**Background**
A public health service supplies artificial legs to above-knee amputees of low activity, many of them elderly. Falls and hard landings in a chair are their main troubles. The service will tender for a battery-powered prosthetic knee whose resistance is set by a processor. It sits between the wearer's socket and the shin tube. About 1,500 will be needed each year. It is a premium product: safety and service life rank above price.

**Goals**
- Support wearers of up to 125 kg and stay steady when they stand on a straight leg.
- Resist 100 N m while the wearer sits down, from straight to at least 85 degrees of bend.
- Bend to at least 115 degrees, with an end point that a clinic can change.
- Swing back to straight without effort from the wearer.
- Keep resisting if the battery runs flat or is cut off; the knee must not go free.
- Run 48 hours on a charge. Wearers with unsteady hands must be able to charge it.

**Constraints**
- Top: standard four-sided male pyramid. Bottom: standard 30 mm tube.
- Static proof load of 4,130 N along the leg; structural tests to ISO 10328.
- Standing straight, at most 325 mm high, 90 mm wide and 130 mm from front to rear.
- Mass of at most 1.39 kg.
- Electrical system of 3.6 V nominal, charged from 5 V.
- Outdoor use in rain at -10 to 40 °C; sealed to IP65.
- Clinics must be able to reach the battery and electronics without taking apart whatever resists the bend.

# The design

**Braking a sitting wearer**

The hard case is sitting down: 100 N m, still there at 85 degrees. The proof load of 4,130 N comes on a straight leg, where the knee must lock by its own geometry.

I first weigh an electric brake against oil. A motor that brakes the leg directly must carry the full 100 N m through its gears. With a hydraulic cylinder the wearer supplies the force, and the battery only turns valves. Air would give a lighter cylinder, but it compresses, so the knee would sink under a standing wearer. I take oil.

A cylinder behind a plain hinge has to rock as the crank turns, and it would take valves, wires and battery with it. I turn this round. The cylinder is the fixed body that holds the tube, its rod slides straight, and a shin frame in front takes up the sideways path by rocking from -1 to 9 degrees. The head joins the frame at pivot A and the rod at pivot C, 22 mm behind A and 12 mm above it. The price is that the rod carries fore-and-aft shear. A lined bush high in the gland and a guide band low on the piston take it, and some friction remains.

Bore and lever settle the torque. At 85 degrees the lever is 16.3 mm. A 20 mm bore at 160 bar gives 314 mm² x 16 MPa = 5.0 kN, or 82 N m: too little. A 25 mm bore gives 7.9 kN and 128 N m. It still holds 104 N m at 95 degrees, then falls to 64 at 110. A relief valve caps the bending chamber at 160 bar, so about 7.9 kN is also the limit for rod and pivots while the knee bends.

On the straight leg, A lies 12 mm behind the line of the weight, so load presses the knee straight. A beak on the head lands on an acetal strip on the frame's upper edge. The proof load puts 4,130 x 12 / 34.2 = 1.4 kN there; 100 N m puts 2.9 kN, or about 18 MPa.

**Valves that need no current to resist**

Each direction has its own valve, and a ball valve that refills the chamber behind the moving piston. A poppet on a 2.2 mm port would face 3.8 mm² x 16 MPa = 61 N, and a solenoid would draw current all the time it held that. I use rotary spools of 6 mm, with oil entering from two opposite sides, so pressure puts no side load on them. They need about 0.01 N m. The gearmotor gives 1.3 mN m x 50 x 0.7 = 45 mN m at stall. Friction then holds the setting without current; only the bending valve will need some in swing, once it has a return spring. Spool and bush are hardened stainless 420, lapped to 0.005 mm of play, because leakage here lets the knee sink.

At full bend the rod has gone in 40.5 mm and displaced 8.1 ml. A spring-loaded accumulator of 24 mm, in the neck above the tube, takes this in 18 mm of travel. A further 2.7 ml is for warm oil and 1.8 ml for cold oil and small losses.

A compression spring inside the hollow rod straightens the knee. It pushes with 45 N when straight, and the accumulator adds 36 N on the rod: 81 N x 21 mm = 1.7 N m. A stronger spring would help the swing, but the 12 mm bore leaves no room for wider coils, and more preload stresses the wire harder at every step.

**What carries the leg**

The cylinder body is milled from 7075, with galleries drilled straight and closed by M5 plugs. A separate hard-anodised sleeve forms the bore. Its wall of 2 mm sees about 110 MPa at 160 bar, and the gap round it is the return path of the upper chamber. Gland, piston and sleeve are turned. The rod is stainless 420, hardened, ground and chromed, since lip seal and bush both run on it. The pyramid runs in neither, so it is of titanium grade 5, which saves 25 g against that steel; it is turned, with its four faces milled.

The frame is a hollow shell with a deep notch for the knee pad. Investment casting in A356 would waste little metal, but even aged to T6 it yields at 185 MPa, and the bore edges can see about 200. Laminate would be lighter, but needs hand lay-up and bonded metal at every bore. I choose milling from a block of 7075, though it costs machine time and turns nine tenths of the block into chips. Walls run from 2 mm in front to about 3.5 mm toward the rear edges. The collars inside the ears ramp out into the walls; they are roughed together, then the collars are faced 0.6 mm deeper. A ball cutter leaves its radius in the corners round the notch, which the model shows sharp. At 90 degrees and 100 N m the rod pushes with 100 / 0.0148 = 6.8 kN. About 1 kN of that carries the wearer, and the frame is pulled with the rest, 2.9 kN at each ear.

At A, a hardened 14 mm shaft runs in two PTFE-lined bushes 30 mm apart. At B, two stubs pressed into the body run in bushes in the frame. Lined bushes, seals, balls, motors and cell are bought.

The bend ends on a TPU block that pulls out by hand once the frame is swung forward, so a clinic can fit one for another angle. Three degrees later the head's ears meet aluminium.

Covers are moulded in PC-ABS with draft. At 1,500 a year the tools are a real cost, but the curved, sealed shapes suit little else. A 2 mm sponge cord in a groove 1.3 mm deep seals the seam, and O-rings seal neck, pivots and barrel.

**Wires, assembly and service**

One 18650 cell sits in front of the barrel and the main board behind it. Only the angle sensor's lead crosses a moving joint. It has an M5 plug, and 100 ohms in its supply, so that damage outside the housing can't pull down the board. Leads that could harm the board in a wrong socket have plugs of their own. The charging port is magnetic and needs little aim.

Valves go into the body first, then sleeve, spring and rod. Oil is filled under vacuum; battery, board and covers follow, then head, frame and tube clamp. For service, one undoes the sensor plug, pulls the rod pin, swings the frame forward, takes off the rear cover and barrel nut, undoes four seam screws and lifts the housing. The oil stays closed.

**Against the brief**

- Resistance of 100 N m to 85 degrees: met by calculation, with 116 N m or more from straight to 90.
- Bend: met, 130 degrees; a 120 degree stop also meets it.
- Steady when straight: met by geometry until the weight falls more than 12 mm behind the leg's axis; from there the bending valve has to resist.
- Proof load and ISO 10328, for wearers of 125 kg: to be tested. In the frame, the bore edges are the place to watch. I estimate up to 150 MPa there at 2.9 kN an ear. At the relief valve's limit an ear can be pulled with up to 3.9 kN, which brings those edges to about 200 MPa. Cast A356 would be past yield; 7075 yields only above 350 MPa, even from a thick block. The edges' fatigue life under repeated sitting has still to be worked out, as the standard's cyclic test keeps the leg straight. The tests also have to prove the titanium pyramid, whose neck the bolt's thread hollows.
- Return to straight: to be tested against seal friction, which I put at 45 N. Full kneeling bends give the spring a finite life, estimated at 500,000.
- Resistance without power: missed, as a failed motor can leave the knee free. For a flat or cut-off battery, a 0.47 F reserve holds 0.3 C, and turning the valves takes 0.03 C, but after that friction alone has to hold them, which is to be tested. The spools have no return spring, so a failed motor leaves its valve where it was. The bending spool must get one that turns it and a dead gearmotor back to stance resistance; its torque, the gearmotor's strength to open the valve against it, and its drain on the cell in swing have to be worked out, and the gear tested against seizing.
- 48 hours: to be tested with a new cell, missed with a worn one. The cell's 12 Wh allow 0.25 W, and the electronics' 60 mA take 0.22 W of it. That leaves 0.03 W for the valves, and a cell worn to 80% gives only 0.20 W in all, so the electronics must draw less or the cell must grow.
- 3.6 V system, 5 V charging: met. Charging with unsteady hands: to be tested.
- Size: met, at 294 mm high, about 80 wide and 116 deep.
- Mass: missed. I estimate 1.52 kg before oil; steel rod, steel pivots and the frame are the cause. To shed 0.13 kg and the weight of the oil, rod, pivot shafts and rod pin must become titanium like the pyramid, which takes 43% off the 0.21 kg I put them at, or 0.09 kg; frame walls and cylinder body must give up the rest. That rest, and a coat for what runs in seal and bushes, have to be worked out.
- 30 mm tube: met, by an H8 socket 38 mm deep. Pyramid: drawn with four faces at 14 degrees; its fit in standard receivers is to be tested.
- IP65 and -10 to 40 °C: to be tested; the accumulator has room for the oil's change in volume.
- Service access: met; the brake is uncoupled at one pin and stays closed.
- Price: not costed.

The model that follows has neither the return spring nor these lighter parts, nor the change that 48 hours on a worn cell need. The return spring holds up its release to wearers, the mass and the running time its entry in the tender.

design.py (build123d, millimetres) builds the pieces and their assembly, and ends with product, the parts list, where each made piece names the folder of its shop programs. Its other words: bodies: what moves as one, the first standing still; joins: how the copies of a body hold; joints: a tree, each at 0 in the pose drawn; holds_by: the pair that keeps a setting, or hand, or load; stops: copies that meet at the end of a range; loops: pins that close a linkage; springs: their two ends; cables: drawn only; order: each copy with the way it comes from, and how far; show: about six seconds of the product at work; stands: false if it is held, hung or bolted down; mounted: what a wall, door or bench holds; part_of: the larger machine; carries: the load of its use; yearly: how many are made in a year; spec: the ratings, loads, sizes and flows of such a product; drives: what moves each axis. Part 1 of 4:

FILE: design.py
"""Microprocessor prosthetic knee: head, shin frame, cylinder body and piston rod in a closed linkage, damped by two motorised valves."""
import math
from bisect import bisect
from functools import cache
from itertools import accumulate

from build123d import *

# Linkage. The tube and the pyramid lie on x = y = 0, +y is the rear, and the pivots run along x.
HEIGHT = 294
A_Z, B_Z = 257, 82  # pivot A, head to frame; pivot B, frame to cylinder body
A_Y = 12  # A lies behind the line of the weight, which holds the knee straight
LEVER_Y, LEVER_Z = 22, 12  # pivot C, rod to head, behind and above A: the lever is 21 when straight, 15 at 90 degrees, and dead past the full bend
ROD_Y, C_Z = A_Y + LEVER_Y, A_Z + LEVER_Z
FULL_BEND, HARD_BEND = 130, 133  # where the soft stop and the hard lands behind it are met
SHAFT_D, PIN_D = 14, 10

# Shin frame. Rows: z, half width, front y, fullness
FRAME_ROWS = [(62, 37.8, -48.6, 2.85), (85, 38.2, -48.6, 2.85), (105, 38.7, -48.6, 2.85), (147, 38.6, -47.8, 2.85), (174, 37.9, -46.6, 2.85),
              (200, 36.8, -44.6, 3), (226, 34.8, -42, 3.2), (246, 32.6, -39.4, 3.45), (262, 31.1, -36.8, 3.6), (282, 29.6, -33, 3.7)]
FRAME_MID, NOTCH_WALL, COLLAR_STOCK = 40, 3, 0.6
# Its inside: the wall is 3.8 at the hem, 2 in front, and grows to 3.5 toward the rear edges, where the load runs
FRAME_ROOM_ROWS = [(58, 34, -45, 2.85), (83, 34.3, -45, 2.85), (100, 34.8, -46.6, 3.05), (147, 35.3, -45.8, 3.15), (174, 34.5, -44.6, 3.15),
                   (200, 33.2, -42.6, 3.3), (226, 31.1, -40, 3.5), (246, 28.8, -37.2, 3.7), (262, 27.6, -34.5, 3.8), (286, 26, -29.9, 3.9)]
LOWER_EAR, UPPER_EAR = 15, 15.5
FRAME_HEM = [(-56, 85.7), (-48, 83.2), (-30, 79.4), (-16, 74.7)]  # y, z of the arched lower edge
FRAME_BACK = [(17.5, 100), (23, 130), (26.5, 172), (27.2, 215), (27.4, 240)]
FRAME_TOP = [(-7, 269.9), (-18, 270.8), (-27, 273.5), (-45, 281)]  # the shoulders fall from the pad to the ears
LOWER_BOSS, UPPER_BOSS = (0, B_Z, 14.5, 37.6, 9.5), (A_Y, A_Z, 12.5, 31.8, 7)  # y, z, radius, x of the face, its lean toward the front
BOSS_CROWN = 58
PAD_OUTLINE = [(0, 219.5), (8.6, 220.4), (12.8, 223.6), (16.6, 230), (20.3, 237.4), (22.6, 246), (23.4, 254.7),
               (23.2, 262.5), (22.1, 268.7), (19.6, 274.4), (15.4, 277.7), (9.6, 279.4), (0, 280.1)]  # x, z
BEVEL_WIDTH, BEVEL_DEPTH = 4, 2.6
NOTCH_FLOOR, NOTCH_BACK = -24.9, -20.5  # the web behind the pad
INSERT_D, INSERT_FLANGE_D, CAP_ROOM, BOND = 17, 25, 19.1, 0.1
UPPER_FACE, LOWER_FACE = 30.3, 36.6  # x of the spot faces under the caps
# Inside, a collar thickens each ear: x of its milled face, z from and to, y where the milling ends
LOWER_COLLAR, UPPER_COLLAR, COLLAR_RAMP = (30.6, 73, 90, -16), (25.3, 244, 276, -2), (8, 16)

# Knee pad, its core, the bending stop and the angle sensor. Rows as for the frame.
PAD_ROWS = [(214, 22, -40.2, 2.9), (232, 23.5, -40.5, 2.9), (250, 24.6, -41.2, 2.9), (262, 24.6, -41.5, 2.9),
            (270, 23.4, -40.7, 2.8), (276, 20.4, -38.8, 2.6), (279.5, 15.5, -36, 2.4), (281.2, 10, -33, 2.2)]
PAD_MID = -20
PAD_RELIEF = (30.5, 274.5)  # radius and z of the room behind its lip, for a pyramid receiver of 52 that is tilted 7 degrees
CORE_CORNERS = [(8.5, 223.5), (19.5, 246), (19.5, 263), (13, 272)]
CORE_DEPTH, CORE_WALL, CORE_TAPER, CORE_BOSS_D = 10.5, 2, 22, 5.6
PAD_SCREWS, STOP_Z = [260, 243], 232  # z
PAD_PILOT, WEB_HOLE, WEB_SINK = 2.4, 3.2, 6.8  # the pilot is for thread-forming screws of 2.9
STOP_HALF, STOP_HEIGHT, STOP_PEG_X, STOP_PEG_D = 7.4, 12, 4, 3
STOP_CHEEK, STOP_WEB, STOP_CORNER, STOP_SCREW_X = (10.5, 16.5), (-8, -4), 3, 13.5  # the stop block: x of its cheeks, y of the web between them
CASE_X, CASE_Z, CASE_REAR, CASE_WALL, CASE_EAR = (8, 22.4), (240.5, 255), -4, 1.2, (5, 2)  # the angle sensor's case
SENSOR_SIZE, SENSOR_THICK, SENSOR_Y, POTTING, SENSOR_LEAD = 11, 1, -8, 5, (18.6, 247.7, 2)  # the lead's x, z and diameter
SENSOR_SCREWS, SENSOR_THREAD, SENSOR_HOLE = [(5.3, 251.5), (5.3, 244)], 2, 2.4  # x, z
MAGNET_D, MAGNET_THICK = 30, 2.4

# Head, about A
HEAD_HALF, HEAD_TOP, HEAD_NOSE, HEAD_EAR, HEAD_BLEND = 18, 19, 11.4, 9, 10
HEAD_FRONT, HEAD_THROAT, HEAD_BEAK, BEAK_CHAMFER = -36.4, -27.5, 7, 2.5  # the beak ends the straightening: at 100 N m it presses on the frame with 2.9 kN, and the rod is not pulled
REST_HALF, REST_THICK, REST_PLAY, REST_TONGUE = HEAD_HALF, 2, 0.5, (7, 1.5)  # the extension stop under it
REST_Z = A_Z + HEAD_TOP - HEAD_BEAK - REST_THICK
HUB_D, HUB_HALF, FORK_HALF, FORK_Y = 22, 22, 9.6, 12
KNEE_BEARING, FRAME_BUSH, EYE_BEARING = (SHAFT_D, 16, 12), (SHAFT_D, 16, 6), (PIN_D, 12, 15)  # PTFE-lined wrapped bushes to ISO 3547, which run dry or wet
RING_THICK, RING_SPIGOT, RING_RIM = 1, 0.9, 2
BUSH_OVERSIZE = 0.04  # a wrapped bush brings its own press into an H7 seat
PIN_GROOVE_X, PIN_GROOVE_D, PIN_GROOVE_W = 13.8, 9, 3.6
CAP_D, CAP_RIM, CAP_CROWN, CAP_COLLAR, CAP_THREAD, CAP_SHANK, CAP_KEY = 17, 0.7, 1.9, (7.8, 2), 6, 9.5, 4

# Pyramid: the standard four-sided male adapter on its dome. z from the top of the head.
PYRAMID_TOP = HEIGHT - A_Z - HEAD_TOP
DOME_D, DOME_R, DOME_RIM = 36, 30, 2.1
PYRAMID_NECK, PYRAMID_LEDGE, PYRAMID_LEAN, PYRAMID_BLANK = 12.4, 8.2, 14, 20
PYRAMID_ROOT, PYRAMID_FOOT = 2.5, 7.2  # radius under the faces, and the height at which it runs out
PYRAMID_SPIGOT, PYRAMID_BOLT, BOLT_SEAT, BOLT_ROOM = (16, 3), (8, 14), 10.5, 13.5  # a pilot centres it and a bolt from below holds it
LOCK_PIN_D, LOCK_PIN, LOCK_PIN_X, LOCK_PIN_DEPTH = 4, 10, -12.5, 7  # a dowel sets its faces square to the knee

TUBE_D, TUBE_DEPTH, NECK_D, CLAMP_BORE = 30, 38, 35, 33  # socket H8 for the standard 30 mm prosthetic tube
SLIT, SLIT_TOP = 2, 17
WAIST_D, WAIST_Z, WAIST_BLEND, GAUGE_SIZE = 30, (54, 64), 8, (7, 10, 0.3)  # strain gauges on it read weight and moment; every step bends it, so it runs out in a radius
BLOCK_HALF, BLOCK_STEP, BLOCK_CORNER = 18, 22, 2
BLOCK_FRONT, BLOCK_REAR = ROD_Y - BLOCK_HALF, ROD_Y + BLOCK_HALF
SOCKET_TOP, BLOCK_UNDER, BLOCK_SHELF, BLOCK_TOP, BARREL_TOP = 70, 84, 101.5, 134, 205
BLOCK_FACE, BLOCK_RIB = -14, (82, 94)  # the front is cut back to this y, but for a rib that carries the cover's bracket
BLOCK_STEPS = [(BLOCK_REAR - 7, 91), (BLOCK_STEP, BLOCK_UNDER), (BLOCK_HALF, 77)]  # y, z of the inside corners down its rear
BARREL_D, COLLAR = 35, (184, 192)
LINER_D, FLOOR_Z, GLAND_THREAD, MOUTH_D, MOUTH_Z, THREAD_Z = 29, 118, 30, 31, 200, 187.5
JACKET = (30.2, FLOOR_Z + 0.4, 181.9)  # the upper chamber's oil runs down this gap round the sleeve: diameter, from, to
STUB_BOSS_D, STUB_BOSS_X, STUB_END, STUB_PRESS = 22, 26, 13.4, 0.03  # the stubs are pressed into sockets nearly a diameter deep
STUB_RECESS = (8, 8)
STORE_D, STORE_TOP, STORE_THREAD, STORE_HEAD_D, STORE_SEAT, STORE_RIM_Z, STORE_VENT = 24, 98.5, 26, 27, 42, 47.5, (2, 49.5)  # the accumulator
VALVE_X, VALVE_Z, SPOOL_D, SPOOL_FLANGE = {"bending": 1.5, "straightening": -11.5}, 110, 6, (11, 0.3, 2.8)
VALVE_BUSH_D, VALVE_BUSH_PRESS, SPOOL_PLAY, VALVE_PORT_D = 9, 0.03, 0.005, 2.2  # each spool is lapped to a hardened bush: shut, at 100 N m, the knee sinks under 0.1 degree a second
PORT_D, PORT_Y, CHECK_PORT_D, CHECK_PORT_Y = 2.5, ROD_Y - 6, 4, ROD_Y + 6
SPOOL_END, SPOOL_BORE_END, GALLERY_D, LINK_Z, RETURN_X, RETURN_END = ROD_Y - 2.7, ROD_Y + 0.5, 4.2, 96.7, 10, 3
SEAT_Y, SEAT_D, BALL_D, CHECK_D, CHECK_THREAD, CHECK_PLUG, BALL_LIFT = ROD_Y + 3.3, 4, 5, 7, 8, 7, 1.5
CHECK_HEAD, CHECK_RING = (12, 2.5), (10.2, 0.75)  # the plug's head, and the recess for its O-ring: diameter, depth
RELIEF_X, RELIEF_SEAT_D, RELIEF_BALL_D, RELIEF_D, RELIEF_PLUG, RELIEF_HEAD, RELIEF_LIFT = 5, 1.5, 4, 5, 5.5, 4.5, 0.6
GAUGE_Y = ROD_Y + 9
PLATE_SCREWS = [(13, 107), (13, 114), (-14.5, 121.5)]  # x, z
CRADLE_SCREWS = [(x, z) for z in (130, 188) for x in (-14.5, 14.5)]
BRACKET_SCREWS = [(-12.5, 87.5), (12.5, 87.5)]
BOARD_SCREWS = [(x, z) for z in (130, 188) for x in (-13.2, 13.2)]

# Rod, piston, sleeve and gland. Bush and guide band lie at the two ends, as the rod takes the leg's fore-and-aft shear
ROD_D, ROD_BORE, BORE_D, EYE_R, EYE_HALF, ROD_NECK = 16, 12, 25, 8.5, 8.5, -13
CHROME, HARD_COAT = 0.02, 0.04  # hard chrome, and hard anodising, of which half grows outward: sliding faces are coated, threads and seats masked
BARE_ROD_D, BARE_BORE_D = ROD_D - 0.02 - 2 * CHROME, BORE_D + HARD_COAT  # coated, they are 16 f7 and 25 H8
PISTON_Z, PISTON_D, PISTON_LENGTH, PISTON_THREAD, PISTON_LIP, PISTON_PILOT = 162.5, 24.6, 18, 15, 1.5, 5
BUMPER, BUMPER_D, BUMPER_BORE, BUMPER_GAP = 2, 20, 15.6, 1  # it stands clear of the gland, and catches the rod only when the rod pin is out
GUIDE_GROOVE, SEAL_GROOVE = (22, 1.3, 11.1), (20.1, 12.4, 14.6)  # a groove is its diameter, from, to
PISTON_PINS, GLAND_PINS, STORE_PINS = (2, 9.3, 3), (3, 13.7, 3), (3, 8, 1.5)  # for a pin spanner: diameter, radius, depth
GLAND_Z = PISTON_Z + PISTON_LENGTH + BUMPER + BUMPER_GAP
GLAND_LENGTH, GLAND_FLANGE, GLAND_CROWN, NUT_THREAD = 31.5, 21.7, (32, 28.5), 34
ROD_BUSH, ROD_BUSH_Z, ROD_SEAL, WIPER, WIPER_LIP_D = (ROD_D, 18, 15), 12.5, (22, 3.5, 7.5), (22, 28, 30.6), 19
GLAND_GROOVE = (28.7, 18.1, 20.1)
SLEEVE_FOOT_D, SLEEVE_FOOT, SLEEVE_FLOOR, SLEEVE_PILOT = 23.2, 2.8, 4.5, 1  # a recess in the body's floor centres its foot
SLEEVE_Z = FLOOR_Z - SLEEVE_PILOT
SLEEVE_LENGTH = GLAND_Z - SLEEVE_Z
SLEEVE_MOUTH_D, SLEEVE_SLOT = 26.2, (10, 3)  # the upper chamber's ports are slots in the wide mouth, so the piston's seal crosses no edge
PLENUM, FLOOR_HOLES = (16.4, 1.5), (2.5, 6.9, 6)  # diameter, depth; diameter, radius, count
FACE_GROOVE = (19.5, 2, 1.15)  # mean diameter, width, depth
GUIDE_D, GUIDE_LENGTH, GUIDE_FLANGE, GUIDE_SPIGOT_D = 7.5, 55, (11.2, 1), 3
SPRING_Z = SLEEVE_Z + SLEEVE_FLOOR + GUIDE_FLANGE[1]
# A compression spring of music wire, EN 10270-1 DH. It pushes with 45 N when straight; with the accumulator's 36 N that is 1.7 N m at the knee
EXTENSION_SPRING = {"wire": 1.6, "outer": 11.6, "active_coils": 47, "free_length": 165, "fitted_length": C_Z + ROD_NECK - SPRING_Z}

# Accumulator, valves and their motors
STORE_PISTON_Z, STORE_PISTON, STORE_NOSE, STORE_POCKET, STORE_GROOVE = 71.5, 21.5, 1.5, (22, 16.5), (21.35, 17.6, 19.6)
STORE_PISTON_D = STORE_D - 0.06 - 2 * HARD_COAT  # 0.06 of play with skirt and bore hard anodised
STORE_CAP_Z, STORE_SPRING_Z, STORE_CAP_GROOVE = TUBE_DEPTH + 0.1, 40.6, (25.4, 1.1, 2.5)
STORE_TRAVEL = STORE_PISTON_Z - STORE_RIM_Z  # a full bend takes 18; the other 2.7 ml are for oil 105 K warmer than when it was filled
STORE_RESERVE = STORE_TOP - STORE_PISTON_Z - STORE_PISTON - STORE_NOSE  # 1.8 ml, for cold and for oil that is lost
# It gives 1.8 bar when straight, and works between 420 and 730 MPa in a step, for which it is shot-peened; its ends are ground
STORE_SPRING = {"wire": 2.2, "outer": 21.4, "active_coils": 7, "free_length": 64, "fitted_length": round(STORE_PISTON_Z + STORE_POCKET[1] - STORE_SPRING_Z, 1)}
BALL_Y = SEAT_Y + math.sqrt(BALL_D ** 2 - SEAT_D ** 2) / 2
CHECK_SPRING_Y = BALL_Y + math.sqrt(BALL_D ** 2 - 4.1 ** 2) / 2
CHECK_SPRING = {"wire": 0.25, "outer": 4.6, "active_coils": 4, "free_length": 6, "fitted_length": round(BLOCK_REAR - CHECK_PLUG - CHECK_SPRING_Y, 2)}
RELIEF_BALL_X = RELIEF_X + math.sqrt(RELIEF_BALL_D ** 2 - RELIEF_SEAT_D ** 2) / 2
RELIEF_SPRING_X = RELIEF_BALL_X + math.sqrt(RELIEF_BALL_D ** 2 - 2.9 ** 2) / 2
RELIEF_SPRING = {"wire": 0.8, "outer": 4.5, "active_coils": 7, "free_length": 12.4, "fitted_length": 10}  # 28 N: the bending chamber blows off at 160 bar
SPOOL_GROOVE, SPOOL_UNDERCUT, SPOOL_HOLE, VALVE_TURN = (4.25, 4.4, 5.7), (5.4, SPOOL_FLANGE[2], 3.6), (3.5, 8.1), 120
DRAIN_GROOVE, DRAIN_D = (5.4, 7.2, 8.2), 1  # the O-ring behind it sees low pressure only
METER_WIDTH, METER_DEPTH, METER_END, METER_SAW = 0.4, 0.65, 76, 12  # stance resistance lies between 62 and 85 degrees; the valve is shut from 98
HOME_PIN_D, HOME_PIN, HOME_R, HOME_SLOT, HOME_HOLE = 2, 8, 3.8, 2.6, 2.03  # the dowel turns the spool, and ends its turn both ways; the encoder is zeroed on it
DRIVER_D, DRIVER_LENGTH, DRIVER_GAP, DRIVER_SLOT, SPOOL_SCREW = 10, 6.6, 0.6, (2.08, 4.2, 0.3), 3  # the slot's width, depth and lead-in
RETAINER_THICK, RETAINER_BOTTOM, PLATE_SPACER = 1.5, 103.6, (3.2, 6, 8)
PLATE_THICK, PLATE_BOTTOM, MOTOR_SCREW_Z, MOTOR_SHAFT_D = 3.5, 102.5, 4.5, 3
PLATE_HOLES = (3.4, 4.1, (1.8, 3.3, 1.9))  # for its own screws, the motors' collars, and their counterbored screws
PLATE_TOP = [(18, 117.4), (-11.3, 117.4), (-11.3, 125), (-18, 125)]

# Housing and lower cover. Rows: z, half width, front y, its fullness, rear y, its fullness, y of the widest line
COVER_ROWS = [(16, 20.5, -20.5, 2, 20.5, 2, 0), (30, 22.9, -21.8, 2, 24.5, 2.05, 0), (45, 25.5, -24.4, 2.05, 32, 2.2, 0),
              (57, 27.6, -29.4, 2.1, 41, 2.6, 0), (65, 29, -34.6, 2.15, 48.6, 3.1, 0), (74, 30.3, -40.2, 2.2, 56, 3.8, 0),
              (84, 30.5, -41.9, 2.25, 60, 4.6, 0), (96, 30.65, -42.2, 2.3, 61.4, 5, 0)]
HOUSING_ROWS = [(96, 29.9, -41.5, 2.3, 60.7, 5, 0), (120, 28.8, -36.4, 2.25, 60.4, 5, 6), (150, 27.4, -29.2, 2.2, 60.05, 4.9, 13),
                (180, 25.8, -22, 2.15, 59.7, 4.7, 20), (204, 24.4, -15.4, 2.1, 59.4, 4.4, 26)]
COVER_Z, COVER_FLOOR, SEAM_Z, HOUSING_TOP, COVER_RIB, HOUSING_WALL = 16, 23, 96, 204, 1.5, 1.8
COVER_WALLS = [(16, 2, 2), (60, 2, 2), (74, 3.3, 2.4), (84, 3.35, 3.2), (96, 3.3, 3.3), (102, 3.25, 3.25)]  # z, at the sides, at the ends: it thickens to a rim that holds the seal's groove
# Four screws draw the housing's rim down on the cover's, over a sponge cord that is squeezed by a third
CORD_D, CORD_GROOVE, HOUSING_LIP = 2, (1.8, 1.3), (0.65, 2.5)  # the groove's width and depth; the lip's width and height
SEAM_LUGS, SEAM_LUG_D, SEAM_BOSS_D, SEAM_HOLE = [(-21.5, 62.8), (21.5, 62.8)], 8.4, 7.4, 3.4  # x, y of the rear two, which lie outside the seal
SEAM_INSERT, SEAM_INSERT_HOLE = (4, 4), 3.92  # diameter, length; the lugs are as thick
NECK_GROOVE = (37.3, 19, 21)  # in the cover, so that the tube's socket keeps its wall
SIDE_FLAT, SIDE_FLAT_Z, SIDE_PAD_X = 29.6, (73.5, 93.5), 26.5
OVALS, OVAL_D, OVAL_Z, OVAL_LEAN, OVAL_TURN, OVAL_BLEND = [(-14.1, -31), (14.1, -31)], 8.4, 66.3, 58, 32, 0.25
OVAL_FLOOR, COVER_SEAT = 73.8, 92
COVER_RIBS = [(-7, -36.4, -45), (7, -36.4, -45), (-17.5, 54, 65), (17.5, 54, 65)]  # x, inner y, outer y
SLEEVE_D, THRUST_GROOVE = 19, (17.5, 1.35, 2.65)  # thrust sleeves at B
BRACKET_THICK, BRACKET_BOTTOM, BRACKET_HALF, BRACKET_EAR = 2, 83, 17.1, 3
NUT_D, NUT_HEIGHT, NUT_GAP, HOUSING_RING_D = 42, 6.5, 0.5, 37.3
VENT, GROMMET = (0, -6, 4.5), (0, 7.5, 8)  # x, y, hole

# Tube clamp
CLAMP_D, CLAMP_HEIGHT = 39.5, 15
LUG_HALF, LUG_REAR, CLAMP_BOLT_Y, LUG_FILLET, LUG_CORNER = 10, 28.4, 22.8, 3.5, 1  # the small corners leave the bolt's head a flat seat all round
CLAMP_PIN_D, CLAMP_PIN, CLAMP_PIN_Z, CLAMP_PIN_TURN = 2, 4, 4, 150  # it keeps the slack clamp on the neck, slit over slit

# Battery, main board and the controls on the rear
CELL_D, CELL_LENGTH, CELL_Y, CELL_Z, CELL_PLAY, CRADLE_WALL, CRADLE_FOOT = 18.8, 68, -5, 121, 0.6, 1.4, 2.5
TURRET_HALF, TURRET_DEPTH, TURRET_TOP, JACK_D, JACK_HEIGHT = 8, 13.3, 199, 6, 7  # the cradle's turret carries the angle sensor's socket up through the housing
RESERVE_SIZE, RESERVE_Y, RESERVE_Z = (17, 14, 8.5), 4, 149
BOARD_HALF, BOARD_Z, BOARD_THICK, BOARD_SCREW_HOLE, SPACER = 16.5, (126, 194), 1.2, 2.7, 1
BOARD_Y = BLOCK_REAR + SPACER
PANEL_HALF, PANEL_Z, PANEL_R, PANEL_SEAT, PANEL_UNDER, PANEL_FACE, PANEL_SKIRT = 16.5, (100, 182), 6, 61, 62.4, 64.8, 1.2
PANEL_SCREWS, PANEL_BOSS_D = [(x, z) for z in (107, 141, 175) for x in (-11.5, 11.5)], 5.6
PANEL_INSERT = (3.5, 5.8, 5)  # diameter, length, thread; closed at the end, so that no water follows the screw
WINDOW_HALF, WINDOW_Z = 7.2, (105, 176)
BUTTONS, BUTTON_D, PLUNGER_Y, PAD_SQUEEZE = [141, 152.5, 164], 8.5, 57.1, 0.3
PAD_WEB, PAD_BEAD = 1, 1.1  # only the bead round the window is squeezed
LAMPS, LAMP_Z, LAMP_D = [-5.4, -1.8, 1.8, 5.4], 172.5, 1.8
PORT_Z, PORT_BORE, PORT_TUBE_D, PORT_TUBE, PORT_FACE, PORT_PEG_Z = 113, 10, 12.6, 4, 61.4, 126.5
PEG_D, PEG_HEAD_D, PEG_POCKET = 3, 5, (5.6, 1.3)  # the mushroom head of the port cover's tether
SOCKETS = {"bending motor": (1, 140.5), "front gauge": (1, 151.3), "pressure": (1, 160.9), "angle": (1, 170.5), "sounder": (1, 178.9), "straightening motor": (-1, 140.5),
           "rear gauge": (-1, 151.3), "vibration": (-1, 159.7), "reserve": (-1, 167.4), "battery": (-1, 177)}  # side, z; on the board's front face
CELL_LEAD_Z = 175.2  # where the cell's lead leaves the cradle

LOW = (Align.CENTER, Align.CENTER, Align.MIN)
HIGH = (Align.CENTER, Align.CENTER, Align.MAX)
SIDES = (-1, 1)
FRONT, REAR, UP, DOWN, RIGHT, LEFT = (0, -1, 0), (0, 1, 0), (0, 0, 1), (0, 0, -1), (1, 0, 0), (-1, 0, 0)


def linkage(bend):
    """How far the rod moves, negative as it sinks, and the frame rocks back when the knee bends."""
    s, c = math.sin(math.radians(bend)), math.cos(math.radians(bend))
    link, y = math.hypot(A_Y, A_Z - B_Z), ROD_Y - LEVER_Y * c - LEVER_Z * s
    return B_Z + math.sqrt(link ** 2 - y ** 2) - (LEVER_Y * s - LEVER_Z * c) - C_Z, math.degrees(math.asin(y / link) - math.asin(A_Y / link))


def stop_face(bend, radius):
    """The y in the frame that a round of this radius about C reaches. The stop for 120 degrees is the same piece with stop_face(120, EYE_R)."""
    turn = math.radians(bend - linkage(bend)[1])
    return A_Y + LEVER_Y * math.cos(turn) + LEVER_Z * math.sin(turn) - radius


def middle(size):
    return (size[-2] + size[-1]) / 2


def polar(r, degrees):
    return r * math.cos(math.radians(degrees)), r * math.sin(math.radians(degrees))


def facing_rear(y):
    """A plane at y for sketches in (x, z); it extrudes toward the front."""
    return Plane.XZ.offset(-y)


def along(at, way):
    """A place whose z axis points along way."""
    return Plane(at, x_dir=(0, 0, 1) if not way[2] else (1, 0, 0), z_dir=way).location


def half_section(points):
    with BuildSketch(Plane.XZ) as sketch:
        Polygon(*points, align=None)
    return sketch.sketch


def groove(size):
    d, start, end = size
    return half_section([(d / 2, start), (d / 2 + 6, start), (d / 2 + 6, end), (d / 2, end)])


def drilled(d, depth, angle=140):
    """A blind hole down from z = 0, with the drill's point."""
    return half_section([(0, 0), (d / 2, 0), (d / 2, -depth), (0, -depth - d / 2 / math.tan(math.radians(angle / 2)))])


@cache
def hole(d, depth, angle=140):
    with BuildPart() as part:
        revolve(drilled(d, depth, angle))
    return part.part


@cache
def tapped(d, pitch, depth, drill_depth, angle=140):
    with BuildPart() as part:
        revolve(drilled(d - pitch, drill_depth, angle))
        Cylinder(d / 2, depth, align=HIGH)
    return part.part


@cache
def hex_socket(key, depth):
    with BuildPart() as part:
        with BuildSketch():
            RegularPolygon(key / 2, 6, major_radius=False)
        extrude(amount=-depth)
        revolve(drilled(key, depth + 0.5))
    return part.part


# Sculpted bodies

def row_at(rows, z):
    """The row at height z, on curves through the given rows that never overshoot them."""
    rates = [[(v - u) / (b[0] - a[0]) for u, v in zip(a, b)] for a, b in zip(rows, rows[1:])]
    slopes = [rates[0], *([2 * p * q / (p + q) if p * q > 0 else 0 for p, q in zip(a, b)] for a, b in zip(rates, rates[1:])), rates[-1]]
    if not rows[0][0] <= z <= rows[-1][0]:
        k = 0 if z < rows[0][0] else -1
        return [v + s * (z - rows[k][0]) for v, s in zip(rows[k], slopes[k])]
    k = min(bisect([r[0] for r in rows], z), len(rows) - 1) - 1
    h = rows[k + 1][0] - rows[k][0]
    t = (z - rows[k][0]) / h
    return [(1 + 2 * t) * (1 - t) ** 2 * a + t * (1 - t) ** 2 * h * p + t * t * (3 - 2 * t) * b + t * t * (t - 1) * h * q
            for a, b, p, q in zip(rows[k], rows[k + 1], slopes[k], slopes[k + 1])]


def bow(z, half, mid, tip, n, spans=16):
    """Half a superellipse at height z, from (half, mid) through (0, tip) to (-half, mid)."""
    turns = [k * math.pi / 600 for k in range(601)]
    fine = [Vector(half * math.copysign(abs(math.cos(t)) ** (2 / n), math.cos(t)), mid + (tip - mid) * (math.sin(t) ** (2 / n) if 0 < k < 600 else 0), z)
            for k, t in enumerate(turns)]
    run = [0, *accumulate((b - a).length for a, b in zip(fine, fine[1:]))]
    spots = [(bisect(run, s := run[-1] * k / spans) - 1, s) for k in range(1, spans)]
    points = [fine[0], *(fine[i] + (fine[i + 1] - fine[i]) * ((s - run[i]) / (run[i + 1] - run[i])) for i, s in spots), fine[-1]]
    ways = [Vector(0, way * math.copysign(run[-1] / spans, tip - mid), 0) for way in (1, -1)]
    return Edge.make_spline(points, ways, parameters=list(range(spans + 1)), scale=False)


def section(rows, z, wall=0.0, mid=None):
    """The outline at height z, less a wall, which is one size or rows of (z, at the sides, at the ends); with mid, only the front half, closed by a line."""
    row, below, above = (row_at(rows, z + step) for step in (0, -1, 1))
    side, end = row_at(wall, z)[1:] if isinstance(wall, list) else (wall, wall)
    inset = lambda i: row[i] - math.copysign(1, row[i]) * (side if i == 1 else end) * math.hypot(1, (above[i] - below[i]) / 2)
    if mid is not None:
        return Wire([bow(z, inset(1), mid, inset(2), row[3]), Edge.make_line((-inset(1), mid, z), (inset(1), mid, z))])
    return Wire([bow(z, inset(1), row[6], inset(2), row[3]), bow(z, inset(1), row[6], inset(4), row[5])])


def skin(rows, start, end, wall=0.0, mid=None, count=16):
    return Solid.make_loft([section(rows, start + (end - start) * k / (count - 1), wall, mid) for k in range(count)])


def frame_front(x, z):
    """The y of the frame's outer face."""
    _, half, front, n = row_at(FRAME_ROWS, z)
    return FRAME_MID + (front - FRAME_MID) * (1 - (abs(x) / half) ** n) ** (1 / n)


def pad_line(grow, depth, spans=20):
    """The pad's outline, grown outward, at a y that is fixed or a function of the point and its outward normal."""
    steps = [0, *accumulate(math.dist(a, b) for a, b in zip(PAD_OUTLINE, PAD_OUTLINE[1:]))]
    base = Edge.make_spline([Vector(x, 0, z) for x, z in PAD_OUTLINE], [Vector(1, 0, 0), Vector(-1, 0, 0)], parameters=steps, scale=False)
    points = []
    for k in range(spans + 1):
        p, t = base @ (k / spans), base % (k / spans)
        out = Vector(t.Z, 0, -t.X)
        points.append(p + out * grow + Vector(0, depth(p, out) if callable(depth) else depth, 0))
    ways = [Vector(way * (a - b).length, 0, 0) for way, a, b in ((1, *points[:2]), (-1, *points[-2:]))]
    right = Edge.make_spline(points, ways, parameters=list(range(spans + 1)), scale=False)
    return Wire([right, right.mirror(Plane.YZ)])


def pad_prism(grow, back, front, draft):
    return Solid.make_loft([pad_line(grow, back), pad_line(grow + (back - front) * math.tan(math.radians(draft)), front)], ruled=True)


def frame_notch():
    rim = lambda p, out: frame_front(p.X, p.Z) + BEVEL_DEPTH
    edge = lambda p, out: frame_front(p.X + BEVEL_WIDTH * out.X, p.Z + BEVEL_WIDTH * out.Z)
    beyond = lambda p, out: 1.3 * edge(p, out) - 0.3 * rim(p, out)
    return Solid.make_loft([pad_line(0.1, NOTCH_FLOOR), pad_line(0.4, rim), pad_line(1.3 * BEVEL_WIDTH, beyond), pad_line(3 * BEVEL_WIDTH, -70)], ruled=True)


def frame_boss(y, z, radius, face, lean):
    s, c = math.sin(math.radians(lean)), math.cos(math.radians(lean))
    plane = Plane((face, y, z), x_dir=(s, c, 0), z_dir=(c, -s, 0))
    with BuildPart() as boss:
        for depth, grow in ((0.5, -0.4), (-5, 4)):
            with BuildSketch(plane.offset(depth)):
                with Locations((10, 0)):
                    SlotCenterToCenter(20, 2 * (radius + grow))
        loft()
        with Locations(Plane(plane.origin - plane.z_dir * BOSS_CROWN, x_dir=(0, 0, 1), z_dir=plane.x_dir)):
            Cylinder(BOSS_CROWN, 100, mode=Mode.INTERSECT)
    return boss.part


def frame_collar(x, low, high, end):
    """As roughed. It ramps out into the wall above and below, and runs forward into it."""
    face, (depth, ramp) = x - COLLAR_STOCK, COLLAR_RAMP
    with BuildPart() as collar:
        with BuildSketch(facing_rear(FRAME_MID + 1)):
            Polygon((face, low), (face + depth, low - ramp), (face + depth, high + ramp), (face, high), align=None)
        extrude(amount=100, dir=FRONT)
    return collar.part


@cache
def frame_skin():
    with BuildPart() as part:
        add(skin(FRAME_ROWS, FRAME_ROWS[0][0], FRAME_ROWS[-1][0], mid=FRAME_MID))
        for boss in (frame_boss(*LOWER_BOSS), frame_boss(*UPPER_BOSS)):
            add([boss, boss.mirror(Plane.YZ)])
        add(frame_notch(), mode=Mode.SUBTRACT)
    return part.part


@cache
def frame_room():
    with BuildPart() as part:
        add(skin(FRAME_ROOM_ROWS, FRAME_ROOM_ROWS[0][0], FRAME_ROOM_ROWS[-1][0], mid=FRAME_MID + 0.5, count=24))
        add(pad_prism(NOTCH_WALL, NOTCH_BACK, -60, 1.5), mode=Mode.SUBTRACT)
        for collar in (frame_collar(*LOWER_COLLAR), frame_collar(*UPPER_COLLAR)):
            add([collar, collar.mirror(Plane.YZ)], mode=Mode.SUBTRACT)
    return part.part


def frame_seat(stock=0):
    """The gap in the web's top edge, in which the extension stop lies."""
    with BuildPart() as part:
        with Locations((0, (NOTCH_FLOOR + NOTCH_BACK) / 2, REST_Z + stock)):
            Box(2 * (REST_HALF + REST_PLAY - stock), 8, 15, align=LOW)
    return part.part


@cache
def frame_trims():
    """What lies behind the frame's rear and top edges, and what lies under its arched lower edge."""
    with BuildPart() as behind:
        with BuildSketch(Plane.YZ):
            with BuildLine():
                CenterArc((0, B_Z), LOWER_EAR, -90, 90)
                Spline((LOWER_EAR, B_Z), *FRAME_BACK, (A_Y + UPPER_EAR, A_Z), tangents=((0, 1), (0, 1)))
                ear = CenterArc((A_Y, A_Z), UPPER_EAR, 0, 102)
                Spline(ear @ 1, *FRAME_TOP, tangents=(ear % 1, (-1, 0.4)))
                Polyline(FRAME_TOP[-1], (-90, 299), (-90, 320), (70, 320), (70, 30), (0, 30), (0, B_Z - LOWER_EAR))
            make_face()
        extrude(amount=80, both=True)
    with BuildPart() as below:
        with BuildSketch(Plane.YZ):
            with BuildLine():
                ear = CenterArc((0, B_Z), LOWER_EAR, -116, 26)
                Spline(*FRAME_HEM, ear @ 0, tangents=((1, -0.3), ear % 0))
                Polyline(ear @ 1, (0, 30), (FRAME_HEM[0][0], 30), FRAME_HEM[0])
            make_face()
        extrude(amount=80, both=True)
    return behind.part, below.part


FRAME_PIVOTS = [(0, B_Z, LOWER_FACE, FRAME_BUSH[1], LOWER_COLLAR), (A_Y, A_Z, UPPER_FACE, INSERT_D + BOND, UPPER_COLLAR)]  # y, z, spot face, bore, collar
PAD_HOLES, STOP_HOLES = [(0, z) for z in PAD_SCREWS], [(s * STOP_SCREW_X, STOP_Z) for s in SIDES]


def make_shin_frame():
    """Braking a bend at 100 N m pulls each ear with 2.9 kN; toe-off bears on the web's top edge."""
    with BuildPart() as part:
        add(frame_skin())
        for cutter in (*frame_trims(), frame_room(), frame_seat()):
            add(cutter, mode=Mode.SUBTRACT)
        for y, z, face, bore, (inner, low, high, end) in FRAME_PIVOTS:
            with BuildSketch(facing_rear(end)):
                with Locations((0, (low + high) / 2)):
                    Rectangle(2 * inner, high - low + 6)
            extrude(amount=-50, mode=Mode.SUBTRACT)
            with Locations(*[along((s * face, y, z), (s, 0, 0)) for s in SIDES]):
                Cylinder(CAP_ROOM / 2, 8, align=LOW, mode=Mode.SUBTRACT)
                Cylinder(bore / 2, 8, align=HIGH, mode=Mode.SUBTRACT)
                Cone(bore / 2 - 0.1, bore / 2 + 0.3, 0.4, align=HIGH, mode=Mode.SUBTRACT)
        for spots, d in ((PAD_HOLES + STOP_HOLES, WEB_HOLE), (SENSOR_SCREWS, SENSOR_THREAD)):
            with Locations(*[along((x, NOTCH_FLOOR, z), REAR) for x, z in spots]):
                Cylinder(d / 2, NOTCH_BACK - NOTCH_FLOOR, align=LOW, mode=Mode.SUBTRACT)
        with Locations(*[along((x, NOTCH_FLOOR, z), REAR) for x, z in STOP_HOLES]):
            Cone(WEB_SINK / 2, 1, WEB_SINK / 2 - 1, align=LOW, mode=Mode.SUBTRACT)
    return part.part


def make_extension_stop():
    """It lies on the web's top edge; the upper pad screw holds its tongue."""
    width, thick = REST_TONGUE
    with BuildPart() as part:
        with BuildSketch(facing_rear(NOTCH_BACK)):
            with Locations((0, REST_Z)):
                Rectangle(2 * REST_HALF, REST_THICK, align=(Align.CENTER, Align.MIN))
        extrude(amount=NOTCH_BACK - NOTCH_FLOOR - 0.2)
        with BuildSketch(facing_rear(NOTCH_BACK)):
            with Locations((0, REST_Z)):
                Rectangle(2 * REST_HALF, 2 * REST_THICK)
            with Locations((0, (REST_Z + PAD_SCREWS[0]) / 2 - 1)):
                SlotCenterToCenter(REST_Z - PAD_SCREWS[0] - 2, width, rotation=90)
            with Locations((0, PAD_SCREWS[0])):
                Circle(WEB_HOLE / 2, mode=Mode.SUBTRACT)
        extrude(amount=-thick)
        chamfer(part.edges().filter_by(Axis.X).group_by(Axis.Y)[-1].sort_by(Axis.Z)[-1], thick - 0.5)
    return part.part


@cache
def pad_skin():
    low, high = PAD_ROWS[0][0], PAD_ROWS[-1][0]
    heights = [low + (high - low) * math.sin(k * math.pi / 44) / math.sin(19 * math.pi / 44) for k in range(20)]
    with BuildPart() as part:
        add(Solid.make_loft([section(PAD_ROWS, z, 0, PAD_MID) for z in heights]))
        add(pad_prism(-0.05, NOTCH_FLOOR, -50, -1), mode=Mode.INTERSECT)
    return part.part


@cache
def core_block(wall=0):
    with BuildPart() as part:
        with BuildSketch(facing_rear(NOTCH_FLOOR)) as base:
            Polygon(*CORE_CORNERS, *[(-x, z) for x, z in CORE_CORNERS[::-1]], align=None)
            fillet(base.vertices(), 8)
            if wall:
                offset(amount=-wall / math.cos(math.radians(CORE_TAPER)))
        extrude(amount=CORE_DEPTH - wall, taper=CORE_TAPER)
    return part.part


def pad_relief():
    radius, z = PAD_RELIEF
    with BuildPart() as part:
        revolve(half_section([(0, z - 1), (radius - 1, z), (radius, z + 1), (radius, z + 10), (0, z + 10)]))
    return part.part


def make_knee_pad():
    with BuildPart() as part:
        add(pad_skin())
        add([core_block(), pad_relief()], mode=Mode.SUBTRACT)
    return part.part


def make_pad_core():
    with BuildPart() as part:
        add(core_block())
        add(core_block(CORE_WALL), mode=Mode.SUBTRACT)
        with Locations(*[along((0, NOTCH_FLOOR, z), (0, -1, 0)) for z in PAD_SCREWS]):
            Cone(CORE_BOSS_D / 2, CORE_BOSS_D / 2 + 0.15, CORE_DEPTH - 1, align=LOW)
            Cone(PAD_PILOT / 2, PAD_PILOT / 2 - 0.08, CORE_DEPTH - 0.65 * CORE_WALL, align=LOW, mode=Mode.SUBTRACT)
    return part.part


def stop_outline():
    (inner, outer), land = STOP_CHEEK, stop_face(HARD_BEND, HEAD_EAR)
    with BuildSketch() as sketch:
        with Locations(*[(s * middle(STOP_CHEEK), (NOTCH_BACK + land) / 2) for s in SIDES]):
            Rectangle(outer - inner, land - NOTCH_BACK)
        with Locations((0, middle(STOP_WEB))):
            Rectangle(2 * inner, STOP_WEB[1] - STOP_WEB[0])
        fillet([v for v in sketch.vertices() if STOP_WEB[0] - 1 < v.Y < STOP_WEB[1] + 1], STOP_CORNER)
    return sketch.sketch


M3_HOLE = (3, 0.5, 7, 8.2)


def make_stop_block():
    """Its web carries the bending stop; under overload the head's ears land on its cheeks."""
    with BuildPart() as part:
        extrude(stop_outline(), STOP_HEIGHT / 2, both=True)
        with Locations(*[along((s * STOP_SCREW_X, NOTCH_BACK, 0), FRONT) for s in SIDES]):
            add(tapped(*M3_HOLE), mode=Mode.SUBTRACT)
        with Locations(*[along((s * STOP_PEG_X, middle(STOP_WEB), 0), REAR) for s in SIDES]):
            Cylinder(STOP_PEG_D / 2, 8, mode=Mode.SUBTRACT)
    return part.part


def make_bending_stop():
    """A pad for the rod's eye. Its barbed pegs pull out of the stop block by hand when it is exchanged."""
    r, (back, seat) = STOP_PEG_D / 2, STOP_WEB
    with BuildPart() as part:
        with BuildSketch(facing_rear(seat)):
            RectangleRounded(2 * STOP_HALF, STOP_HEIGHT, 2)
        extrude(amount=seat - stop_face(FULL_BEND, EYE_R), taper=2)
        web = seat - back
        peg = revolve(turned([(r + 0.05, 0), (r, web), (r + 0.22, web + 0.1), (r - 0.5, web + 1.8)]), mode=Mode.PRIVATE)
        with Locations(*[along((s * STOP_PEG_X, seat, 0), FRONT) for s in SIDES]):
            add(peg)
    return part.part


@cache
def case_block(wall, to):
    """The sensor case less a wall, from the frame's web back to this y."""
    with BuildPart() as part:
        with BuildSketch(facing_rear(NOTCH_BACK)):
            with Locations((middle(CASE_X), middle(CASE_Z))):
                RectangleRounded(CASE_X[1] - CASE_X[0] - 2 * wall, CASE_Z[1] - CASE_Z[0] - 2 * wall, 2.4 - wall)
        extrude(amount=NOTCH_BACK - to, taper=1)
    return part.part


def make_sensor_case():
    """A cup with a ledge for the board. Its closed end faces the magnet."""
    with BuildPart() as part:
        add(case_block(0, CASE_REAR))
        with BuildSketch(facing_rear(NOTCH_BACK)):
            with Locations((CASE_X[0] - CASE_EAR[0] / 2 + 1, middle(CASE_Z))):
                RectangleRounded(CASE_EAR[0] + 2, CASE_Z[1] - CASE_Z[0] - 1, 1.5)
        extrude(amount=-CASE_EAR[1], taper=1)
        add([case_block(CASE_WALL, SENSOR_Y + SENSOR_THICK), case_block(CASE_WALL + 0.7, CASE_REAR - CASE_WALL)], mode=Mode.SUBTRACT)
        with Locations(*[along((x, NOTCH_BACK, z), REAR) for x, z in SENSOR_SCREWS]):
            Cylinder(SENSOR_HOLE / 2, CASE_EAR[1], align=LOW, mode=Mode.SUBTRACT)
        with BuildSketch(facing_rear(NOTCH_BACK)):  # the notch for the lead
            with Locations((SENSOR_LEAD[0], CASE_Z[0])):
                Rectangle(SENSOR_LEAD[2] + 1, 6)
        extrude(amount=-6, taper=1, mode=Mode.SUBTRACT)
    return part.part


def make_sensor_potting():
    x, z, d = SENSOR_LEAD
    with BuildPart() as part:
        add(case_block(CASE_WALL, SENSOR_Y))
        split(bisect_by=facing_rear(SENSOR_Y - POTTING), keep=Keep.BOTTOM)
        with Locations(along((x, SENSOR_Y, z), FRONT)):
            Cylinder(d / 2, POTTING, align=LOW, mode=Mode.SUBTRACT)
    return part.part


def sensor_outline():
    with BuildSketch() as sketch:
        RectangleRounded(SENSOR_SIZE, SENSOR_SIZE, 1)
    return sketch.sketch


def on_sensor_board(x, z):
    return middle(CASE_X) - x, z - middle(CASE_Z)


def make_sensor_board():
    with BuildPart() as part:
        extrude(sensor_outline(), SENSOR_THICK)
    return part.part

# Head and pivots

def head_profile():
    throat = (HEAD_THROAT, HEAD_TOP - HEAD_BEAK)
    front = math.degrees(math.atan2(throat[1], throat[0]) + math.acos(HEAD_NOSE / math.hypot(*throat)))
    under = math.degrees(math.atan2(LEVER_Z, LEVER_Y) - math.acos((HEAD_NOSE - HEAD_EAR) / math.hypot(LEVER_Y, LEVER_Z)))
    over = 180 - math.degrees(math.asin((HEAD_TOP + HEAD_BLEND - LEVER_Z) / (HEAD_EAR + HEAD_BLEND)))
    with BuildSketch(Plane.YZ) as sketch:
        with BuildLine():
            nose = CenterArc((0, 0), HEAD_NOSE, front, 360 + under - front)
            ear = CenterArc((LEVER_Y, LEVER_Z), HEAD_EAR, under, over - under)
            Line(nose @ 1, ear @ 0)
            blend = TangentArc(ear @ 1, (LEVER_Y + polar(HEAD_EAR + HEAD_BLEND, over)[0], HEAD_TOP), tangent=ear % 1)
            beak = Polyline(blend @ 1, (HEAD_FRONT + BEAK_CHAMFER, HEAD_TOP), (HEAD_FRONT, HEAD_TOP - BEAK_CHAMFER), (HEAD_FRONT, throat[1]))
            FilletPolyline(beak @ 1, throat, nose @ 0, radius=HEAD_BLEND)
        make_face()
    return sketch.sketch


def make_knee_head():
    with BuildPart() as part:
        extrude(head_profile(), HEAD_HALF, both=True)
        with BuildSketch(Plane.YZ):
            Circle(HUB_D / 2)
        extrude(amount=HUB_HALF, both=True)
        with BuildSketch(facing_rear(FORK_Y)):
            Rectangle(2 * FORK_HALF, 60)
        extrude(amount=-30, mode=Mode.SUBTRACT)
        with BuildSketch(Plane.YZ):
            Circle(KNEE_BEARING[1] / 2)
            with Locations((LEVER_Y, LEVER_Z)):
                Circle(PIN_D / 2 + 0.005)
        extrude(amount=HUB_HALF, both=True, mode=Mode.SUBTRACT)
        for y, z, d, half in ((0, 0, KNEE_BEARING[1], HUB_HALF), (LEVER_Y, LEVER_Z, PIN_D, HEAD_HALF)):
            with Locations(*[along((s * half, y, z), (s, 0, 0)) for s in SIDES]):
                Cone(d / 2 - 0.1, d / 2 + 0.4, 0.5, align=HIGH, mode=Mode.SUBTRACT)
        with Locations((0, -A_Y, HEAD_TOP)):
            Cylinder(PYRAMID_SPIGOT[0] / 2 + 0.015, PYRAMID_SPIGOT[1] + 0.3, align=HIGH, mode=Mode.SUBTRACT)
            Cylinder(PYRAMID_BOLT[0] / 2 + 0.25, HEAD_TOP, align=HIGH, mode=Mode.SUBTRACT)
        with Locations((0, -A_Y, BOLT_SEAT)):
            Cylinder(BOLT_ROOM / 2, BOLT_SEAT + HEAD_NOSE, align=HIGH, mode=Mode.SUBTRACT)
        with Locations((LOCK_PIN_X, -A_Y, HEAD_TOP)):
            Cylinder(LOCK_PIN_D / 2 - 0.015, LOCK_PIN_DEPTH, align=HIGH, mode=Mode.SUBTRACT)
        with Locations((PIN_GROOVE_X, LEVER_Y, LEVER_Z)):
            Cylinder(2, HEAD_EAR, align=LOW, mode=Mode.SUBTRACT)
    return part.part


def on_sphere(top, radius, r):
    return r, top - radius + math.sqrt(radius ** 2 - r ** 2)


DOME_APEX = DOME_RIM + DOME_R - math.sqrt(DOME_R ** 2 - DOME_D ** 2 / 4)
PYRAMID_SIDE = [on_sphere(PYRAMID_TOP, DOME_R, PYRAMID_BLANK / 2 - 0.6), (PYRAMID_BLANK / 2, 15.5), (PYRAMID_BLANK / 2, 13.5), (8, 8.6), (8, 7.8), on_sphere(DOME_APEX, DOME_R, 9)]
PYRAMID_STEM = [(PYRAMID_SPIGOT[0] / 2 - 0.5, -PYRAMID_SPIGOT[1]), (PYRAMID_SPIGOT[0] / 2 - 0.02, 0.5 - PYRAMID_SPIGOT[1]), (PYRAMID_SPIGOT[0] / 2 - 0.02, 0), (DOME_D / 2, 0)]
PYRAMID_GRIP = BOLT_SEAT + PYRAMID_BOLT[1] - HEAD_TOP + PYRAMID_SPIGOT[1]
PYRAMID_HOLE = (PYRAMID_BOLT[0], 1.25, PYRAMID_GRIP + 1.9, PYRAMID_GRIP + 3.8)
LOCK_HOLE = (LOCK_PIN_D + 0.05, LOCK_PIN - LOCK_PIN_DEPTH + 0.3, 180)


def pyramid_flank(z):
    """How far a face lies from the axis at this height."""
    return PYRAMID_NECK / 2 + (z - PYRAMID_LEDGE) * math.tan(math.radians(PYRAMID_LEAN))


def make_pyramid():
    with BuildPart() as part:
        with BuildSketch(Plane.XZ):
            with BuildLine():
                RadiusArc((0, PYRAMID_TOP), PYRAMID_SIDE[0], DOME_R)
                Polyline(*PYRAMID_SIDE)
                RadiusArc(PYRAMID_SIDE[-1], (DOME_D / 2, DOME_RIM), DOME_R)
                Polyline((DOME_D / 2, DOME_RIM), *PYRAMID_STEM[::-1], (0, -PYRAMID_SPIGOT[1]), (0, PYRAMID_TOP))
            make_face()
        revolve()
        with BuildSketch(Plane.XZ) as flank:
            Polygon((pyramid_flank(PYRAMID_FOOT), PYRAMID_FOOT), (15, PYRAMID_FOOT), (15, PYRAMID_TOP), (pyramid_flank(PYRAMID_TOP), PYRAMID_TOP), align=None)
            fillet(flank.vertices().sort_by(Axis.X)[0], PYRAMID_ROOT)
        face = extrude(amount=15, both=True, mode=Mode.PRIVATE)
        with PolarLocations(0, 4):
            add(face, mode=Mode.SUBTRACT)
        with Locations(along((0, 0, -PYRAMID_SPIGOT[1]), DOWN)):
            add(tapped(*PYRAMID_HOLE), mode=Mode.SUBTRACT)
        with Locations(along((LOCK_PIN_X, 0, 0), DOWN)):
            add(hole(*LOCK_HOLE), mode=Mode.SUBTRACT)
    return part.part


def pin_profile(d, length, lead=0.5):
    return [(d / 2 - lead, 0), (d / 2, lead), (d / 2, length - lead), (d / 2 - lead, length)]


def turned(outside, inside=None):
    """The half section between an outer and an inner line of (r, z), both given from the same end."""
    return half_section([*outside, *(inside[::-1] if inside else [(0, outside[-1][1]), (0, outside[0][1])])])


KNEE_SHAFT = pin_profile(SHAFT_D - 0.01, 2 * UPPER_FACE)  # the caps seat on its ends, so they can't clamp the head
ROD_PIN = pin_profile(PIN_D - 0.01, 2 * HEAD_HALF)
CAP_HOLE, CAP_RECESS = (CAP_THREAD, 1, CAP_SHANK + 1.5), (CAP_COLLAR[0] + 0.2, CAP_COLLAR[1] + 0.3)
STUB_LENGTH, STUB_SOCKET = LOWER_FACE + 0.1 - STUB_END, (SHAFT_D - 0.01 - STUB_PRESS, STUB_BOSS_X - STUB_END, 180)
STUB_SHAFT = pin_profile(SHAFT_D - 0.01, STUB_LENGTH, 0.4)


def make_knee_shaft():
    """The tap drill for the caps runs through it. It is hardened through."""
    with BuildPart() as part:
        revolve(turned(KNEE_SHAFT))
        with Locations((0, 0, KNEE_SHAFT[-1][1]), Location((0, 0, 0), (180, 0, 0))):
            add([tapped(*CAP_HOLE, UPPER_FACE + 1), hole(*CAP_RECESS, 180)], mode=Mode.SUBTRACT)
    return part.part


def make_stub_shaft():
    """One diameter from end to end. Its rim seats on the socket's floor, the air leaves through it, and the cap's thread takes a puller."""
    with BuildPart() as part:
        revolve(turned(STUB_SHAFT))
        with Locations((0, 0, STUB_LENGTH)):
            add([tapped(*CAP_HOLE, STUB_LENGTH), hole(*CAP_RECESS, 180)], mode=Mode.SUBTRACT)
        Cylinder(STUB_RECESS[0] / 2, STUB_RECESS[1], align=LOW, mode=Mode.SUBTRACT)
    return part.part


PIN_GROOVE = (PIN_GROOVE_D, HEAD_HALF + PIN_GROOVE_X - PIN_GROOVE_W / 2, HEAD_HALF + PIN_GROOVE_X + PIN_GROOVE_W / 2)


def make_rod_pin():
    with BuildPart() as part:
        revolve(turned(ROD_PIN))
        revolve(groove(PIN_GROOVE), mode=Mode.SUBTRACT)
    return part.part


def bore_profile(d, start, end, lead=0.3):
    return [(d / 2 + lead, start), (d / 2, start + lead), (d / 2, end - lead), (d / 2 + lead, end)]


def insert_profiles(flange_d, flange, d, length, bore):
    """z runs from the flange's free face."""
    return [(flange_d / 2, 0), (flange_d / 2, flange), (d / 2, flange), (d / 2, length - 0.3), (d / 2 - 0.3, length)], bore_profile(bore, 0, length)


UPPER_BACK = HUB_HALF + RING_THICK + 0.1
UPPER_INSERT = insert_profiles(INSERT_FLANGE_D, UPPER_COLLAR[0] - BOND / 2 - UPPER_BACK, INSERT_D, UPPER_FACE - UPPER_BACK, SHAFT_D + 0.02)


def make_upper_insert():
    with BuildPart() as part:
        revolve(turned(*UPPER_INSERT))
    return part.part


CAP_STEM = [(CAP_THREAD / 2 - 0.7, -CAP_SHANK), (CAP_THREAD / 2, 0.7 - CAP_SHANK), (CAP_THREAD / 2, -CAP_COLLAR[1]), (CAP_COLLAR[0] / 2, -CAP_COLLAR[1]), (CAP_COLLAR[0] / 2, 0),
            (CAP_D / 2, 0), (CAP_D / 2, CAP_RIM)]
CAP_RELIEF, CAP_FLAT, CAP_DOME, CAP_SOCKET = (CAP_THREAD - 1.3, -CAP_COLLAR[1] - 1.5, -CAP_COLLAR[1]), 3.5, 26, 2.5


def make_boss_cap():
    with BuildPart() as part:
        with BuildSketch(Plane.XZ):
            with BuildLine():
                Polyline((CAP_FLAT, CAP_CROWN), (0, CAP_CROWN), (0, -CAP_SHANK), *CAP_STEM)
                RadiusArc((CAP_FLAT, CAP_CROWN), CAP_STEM[-1], CAP_DOME)
            make_face()
        revolve()
        revolve(groove(CAP_RELIEF), mode=Mode.SUBTRACT)
        with Locations((0, 0, CAP_CROWN)):
            add(hex_socket(CAP_KEY, CAP_SOCKET), mode=Mode.SUBTRACT)
    return part.part


def thrust_ring_profiles(bearing):
    """z runs from the running face into the bearing's bore."""
    shaft, seat, _ = bearing
    rim, end = seat / 2 + RING_RIM, RING_THICK + RING_SPIGOT
    return [(rim, 0), (rim, RING_THICK), (seat / 2 + 0.03, RING_THICK), (seat / 2 + 0.03, end - 0.3), (seat / 2 - 0.2, end)], [(shaft / 2 + 0.1, 0), (shaft / 2 + 0.1, end)]


def make_head_thrust_ring():
    with BuildPart() as part:
        revolve(turned(*thrust_ring_profiles(KNEE_BEARING)))
    return part.part


def make_eye_thrust_ring():
    with BuildPart() as part:
        revolve(turned(*thrust_ring_profiles(EYE_BEARING)))
    return part.part


THRUST_LENGTH = LOWER_FACE - FRAME_BUSH[2] - 0.1 - STUB_BOSS_X
THRUST_SLEEVE = pin_profile(SLEEVE_D - 0.1, THRUST_LENGTH, 0.3), bore_profile(SHAFT_D - 0.1, 0, THRUST_LENGTH)  # tight on the stub, to keep water out


def make_thrust_sleeve():
    with BuildPart() as part:
        revolve(turned(*THRUST_SLEEVE))
        revolve(groove(THRUST_GROOVE), mode=Mode.SUBTRACT)
    return part.part


# Cylinder

BODY_CORNERS = [(BLOCK_FRONT, BLOCK_SHELF), (BLOCK_FACE, BLOCK_RIB[1]), (BLOCK_FACE, BLOCK_RIB[0]), *BLOCK_STEPS]
BODY_PROFILE = [(BLOCK_HALF, SOCKET_TOP), (BLOCK_FACE, SOCKET_TOP), (BLOCK_FACE, BLOCK_RIB[0]), (-BLOCK_HALF, BLOCK_RIB[0]), (-BLOCK_HALF, BLOCK_RIB[1]), (BLOCK_FACE, BLOCK_RIB[1]),
                (BLOCK_FACE, BLOCK_SHELF), (BLOCK_FRONT, BLOCK_SHELF), (BLOCK_FRONT, BLOCK_TOP), (BLOCK_REAR, BLOCK_TOP),
                *[corner for (outer, _), (y, z) in zip([(BLOCK_REAR, 0), *BLOCK_STEPS], BLOCK_STEPS) for corner in ((outer, z), (y, z))]]
NECK = [(CLAMP_BORE / 2 - 0.4, 0), (CLAMP_BORE / 2 - 0.02, 0.8), (CLAMP_BORE / 2 - 0.02, CLAMP_HEIGHT), (NECK_D / 2 - 0.4, CLAMP_HEIGHT), (NECK_D / 2, CLAMP_HEIGHT + 1),
        (NECK_D / 2, SOCKET_TOP)]
STORE_THREAD_END = STORE_RIM_Z + 1
SOCKET_BORE = [(TUBE_D / 2 + 0.6, 0), (TUBE_D / 2 + 0.01, 1), (TUBE_D / 2 + 0.01, TUBE_DEPTH), (STORE_HEAD_D / 2 + 0.3, TUBE_DEPTH), (STORE_HEAD_D / 2, TUBE_DEPTH + 0.8),
               (STORE_HEAD_D / 2, STORE_SEAT), (STORE_THREAD / 2, STORE_SEAT), (STORE_THREAD / 2, STORE_THREAD_END), (STORE_THREAD / 2 - 0.5, STORE_THREAD_END),
               (STORE_THREAD / 2 - 0.5, STORE_THREAD_END + 2.2), (STORE_D / 2, STORE_THREAD_END + 4.2), (STORE_D / 2, STORE_TOP)]
CYLINDER_BORE = [(MOUTH_D / 2 + 0.4, BARREL_TOP), (MOUTH_D / 2, BARREL_TOP - 1), (MOUTH_D / 2, MOUTH_Z), (GLAND_THREAD / 2, MOUTH_Z), (GLAND_THREAD / 2, THREAD_Z),
                 (LINER_D / 2, THREAD_Z), (LINER_D / 2, JACKET[2]), (JACKET[0] / 2, JACKET[2]), (JACKET[0] / 2, JACKET[1]), (LINER_D / 2, JACKET[1]), (LINER_D / 2, FLOOR_Z),
                 (SLEEVE_FOOT_D / 2 + 0.3, FLOOR_Z), (SLEEVE_FOOT_D / 2 + 0.02, FLOOR_Z - 0.3), (SLEEVE_FOOT_D / 2 + 0.02, SLEEVE_Z)]
BOARD_HOLE, PLUG_THREAD = (2.5, 0.45, 5, 6.2), (5, 0.8, 6.5)
FLANGE_ROOM = (SPOOL_FLANGE[0] + 0.4, SPOOL_FLANGE[2] + 0.2)
VALVE_BUSH_Y = BLOCK_FRONT + FLANGE_ROOM[1]
CHECK_HOLE = (CHECK_THREAD, CHECK_THREAD - CHECK_D, CHECK_PLUG + 1.5, BLOCK_REAR - SEAT_Y - (CHECK_D - SEAT_D) / 2 * math.tan(math.radians(20)))
RELIEF_HOLE = (CHECK_THREAD, CHECK_THREAD - CHECK_D, RELIEF_PLUG + 1.5, RELIEF_PLUG + 3.1)
RELIEF_DEPTH = BLOCK_HALF - RELIEF_X - (RELIEF_D - RELIEF_SEAT_D) / 2 * math.tan(math.radians(20))
CLAMP_PIN_WAY = (*polar(1, CLAMP_PIN_TURN), 0)
# Galleries, each shut by an M5 plug: mouth, outward way, depth.
# Under each line a link joins its two ports, so that the oil presses on the spool from both sides. The return leads across the spools' ends, down, and into the accumulator.
LINKS = [((x, BLOCK_REAR, LINK_Z), REAR, BLOCK_REAR - PORT_Y) for x in VALVE_X.values()]
RETURN_ACROSS = ((BLOCK_HALF, ROD_Y, VALVE_Z), RIGHT, BLOCK_HALF - VALVE_X["straightening"])
RETURN_DOWN = ((RETURN_X, ROD_Y, BLOCK_UNDER), DOWN, VALVE_Z - BLOCK_UNDER)
RETURN_FORWARD = ((RETURN_X, BLOCK_REAR, LINK_Z), REAR, BLOCK_REAR - RETURN_END)
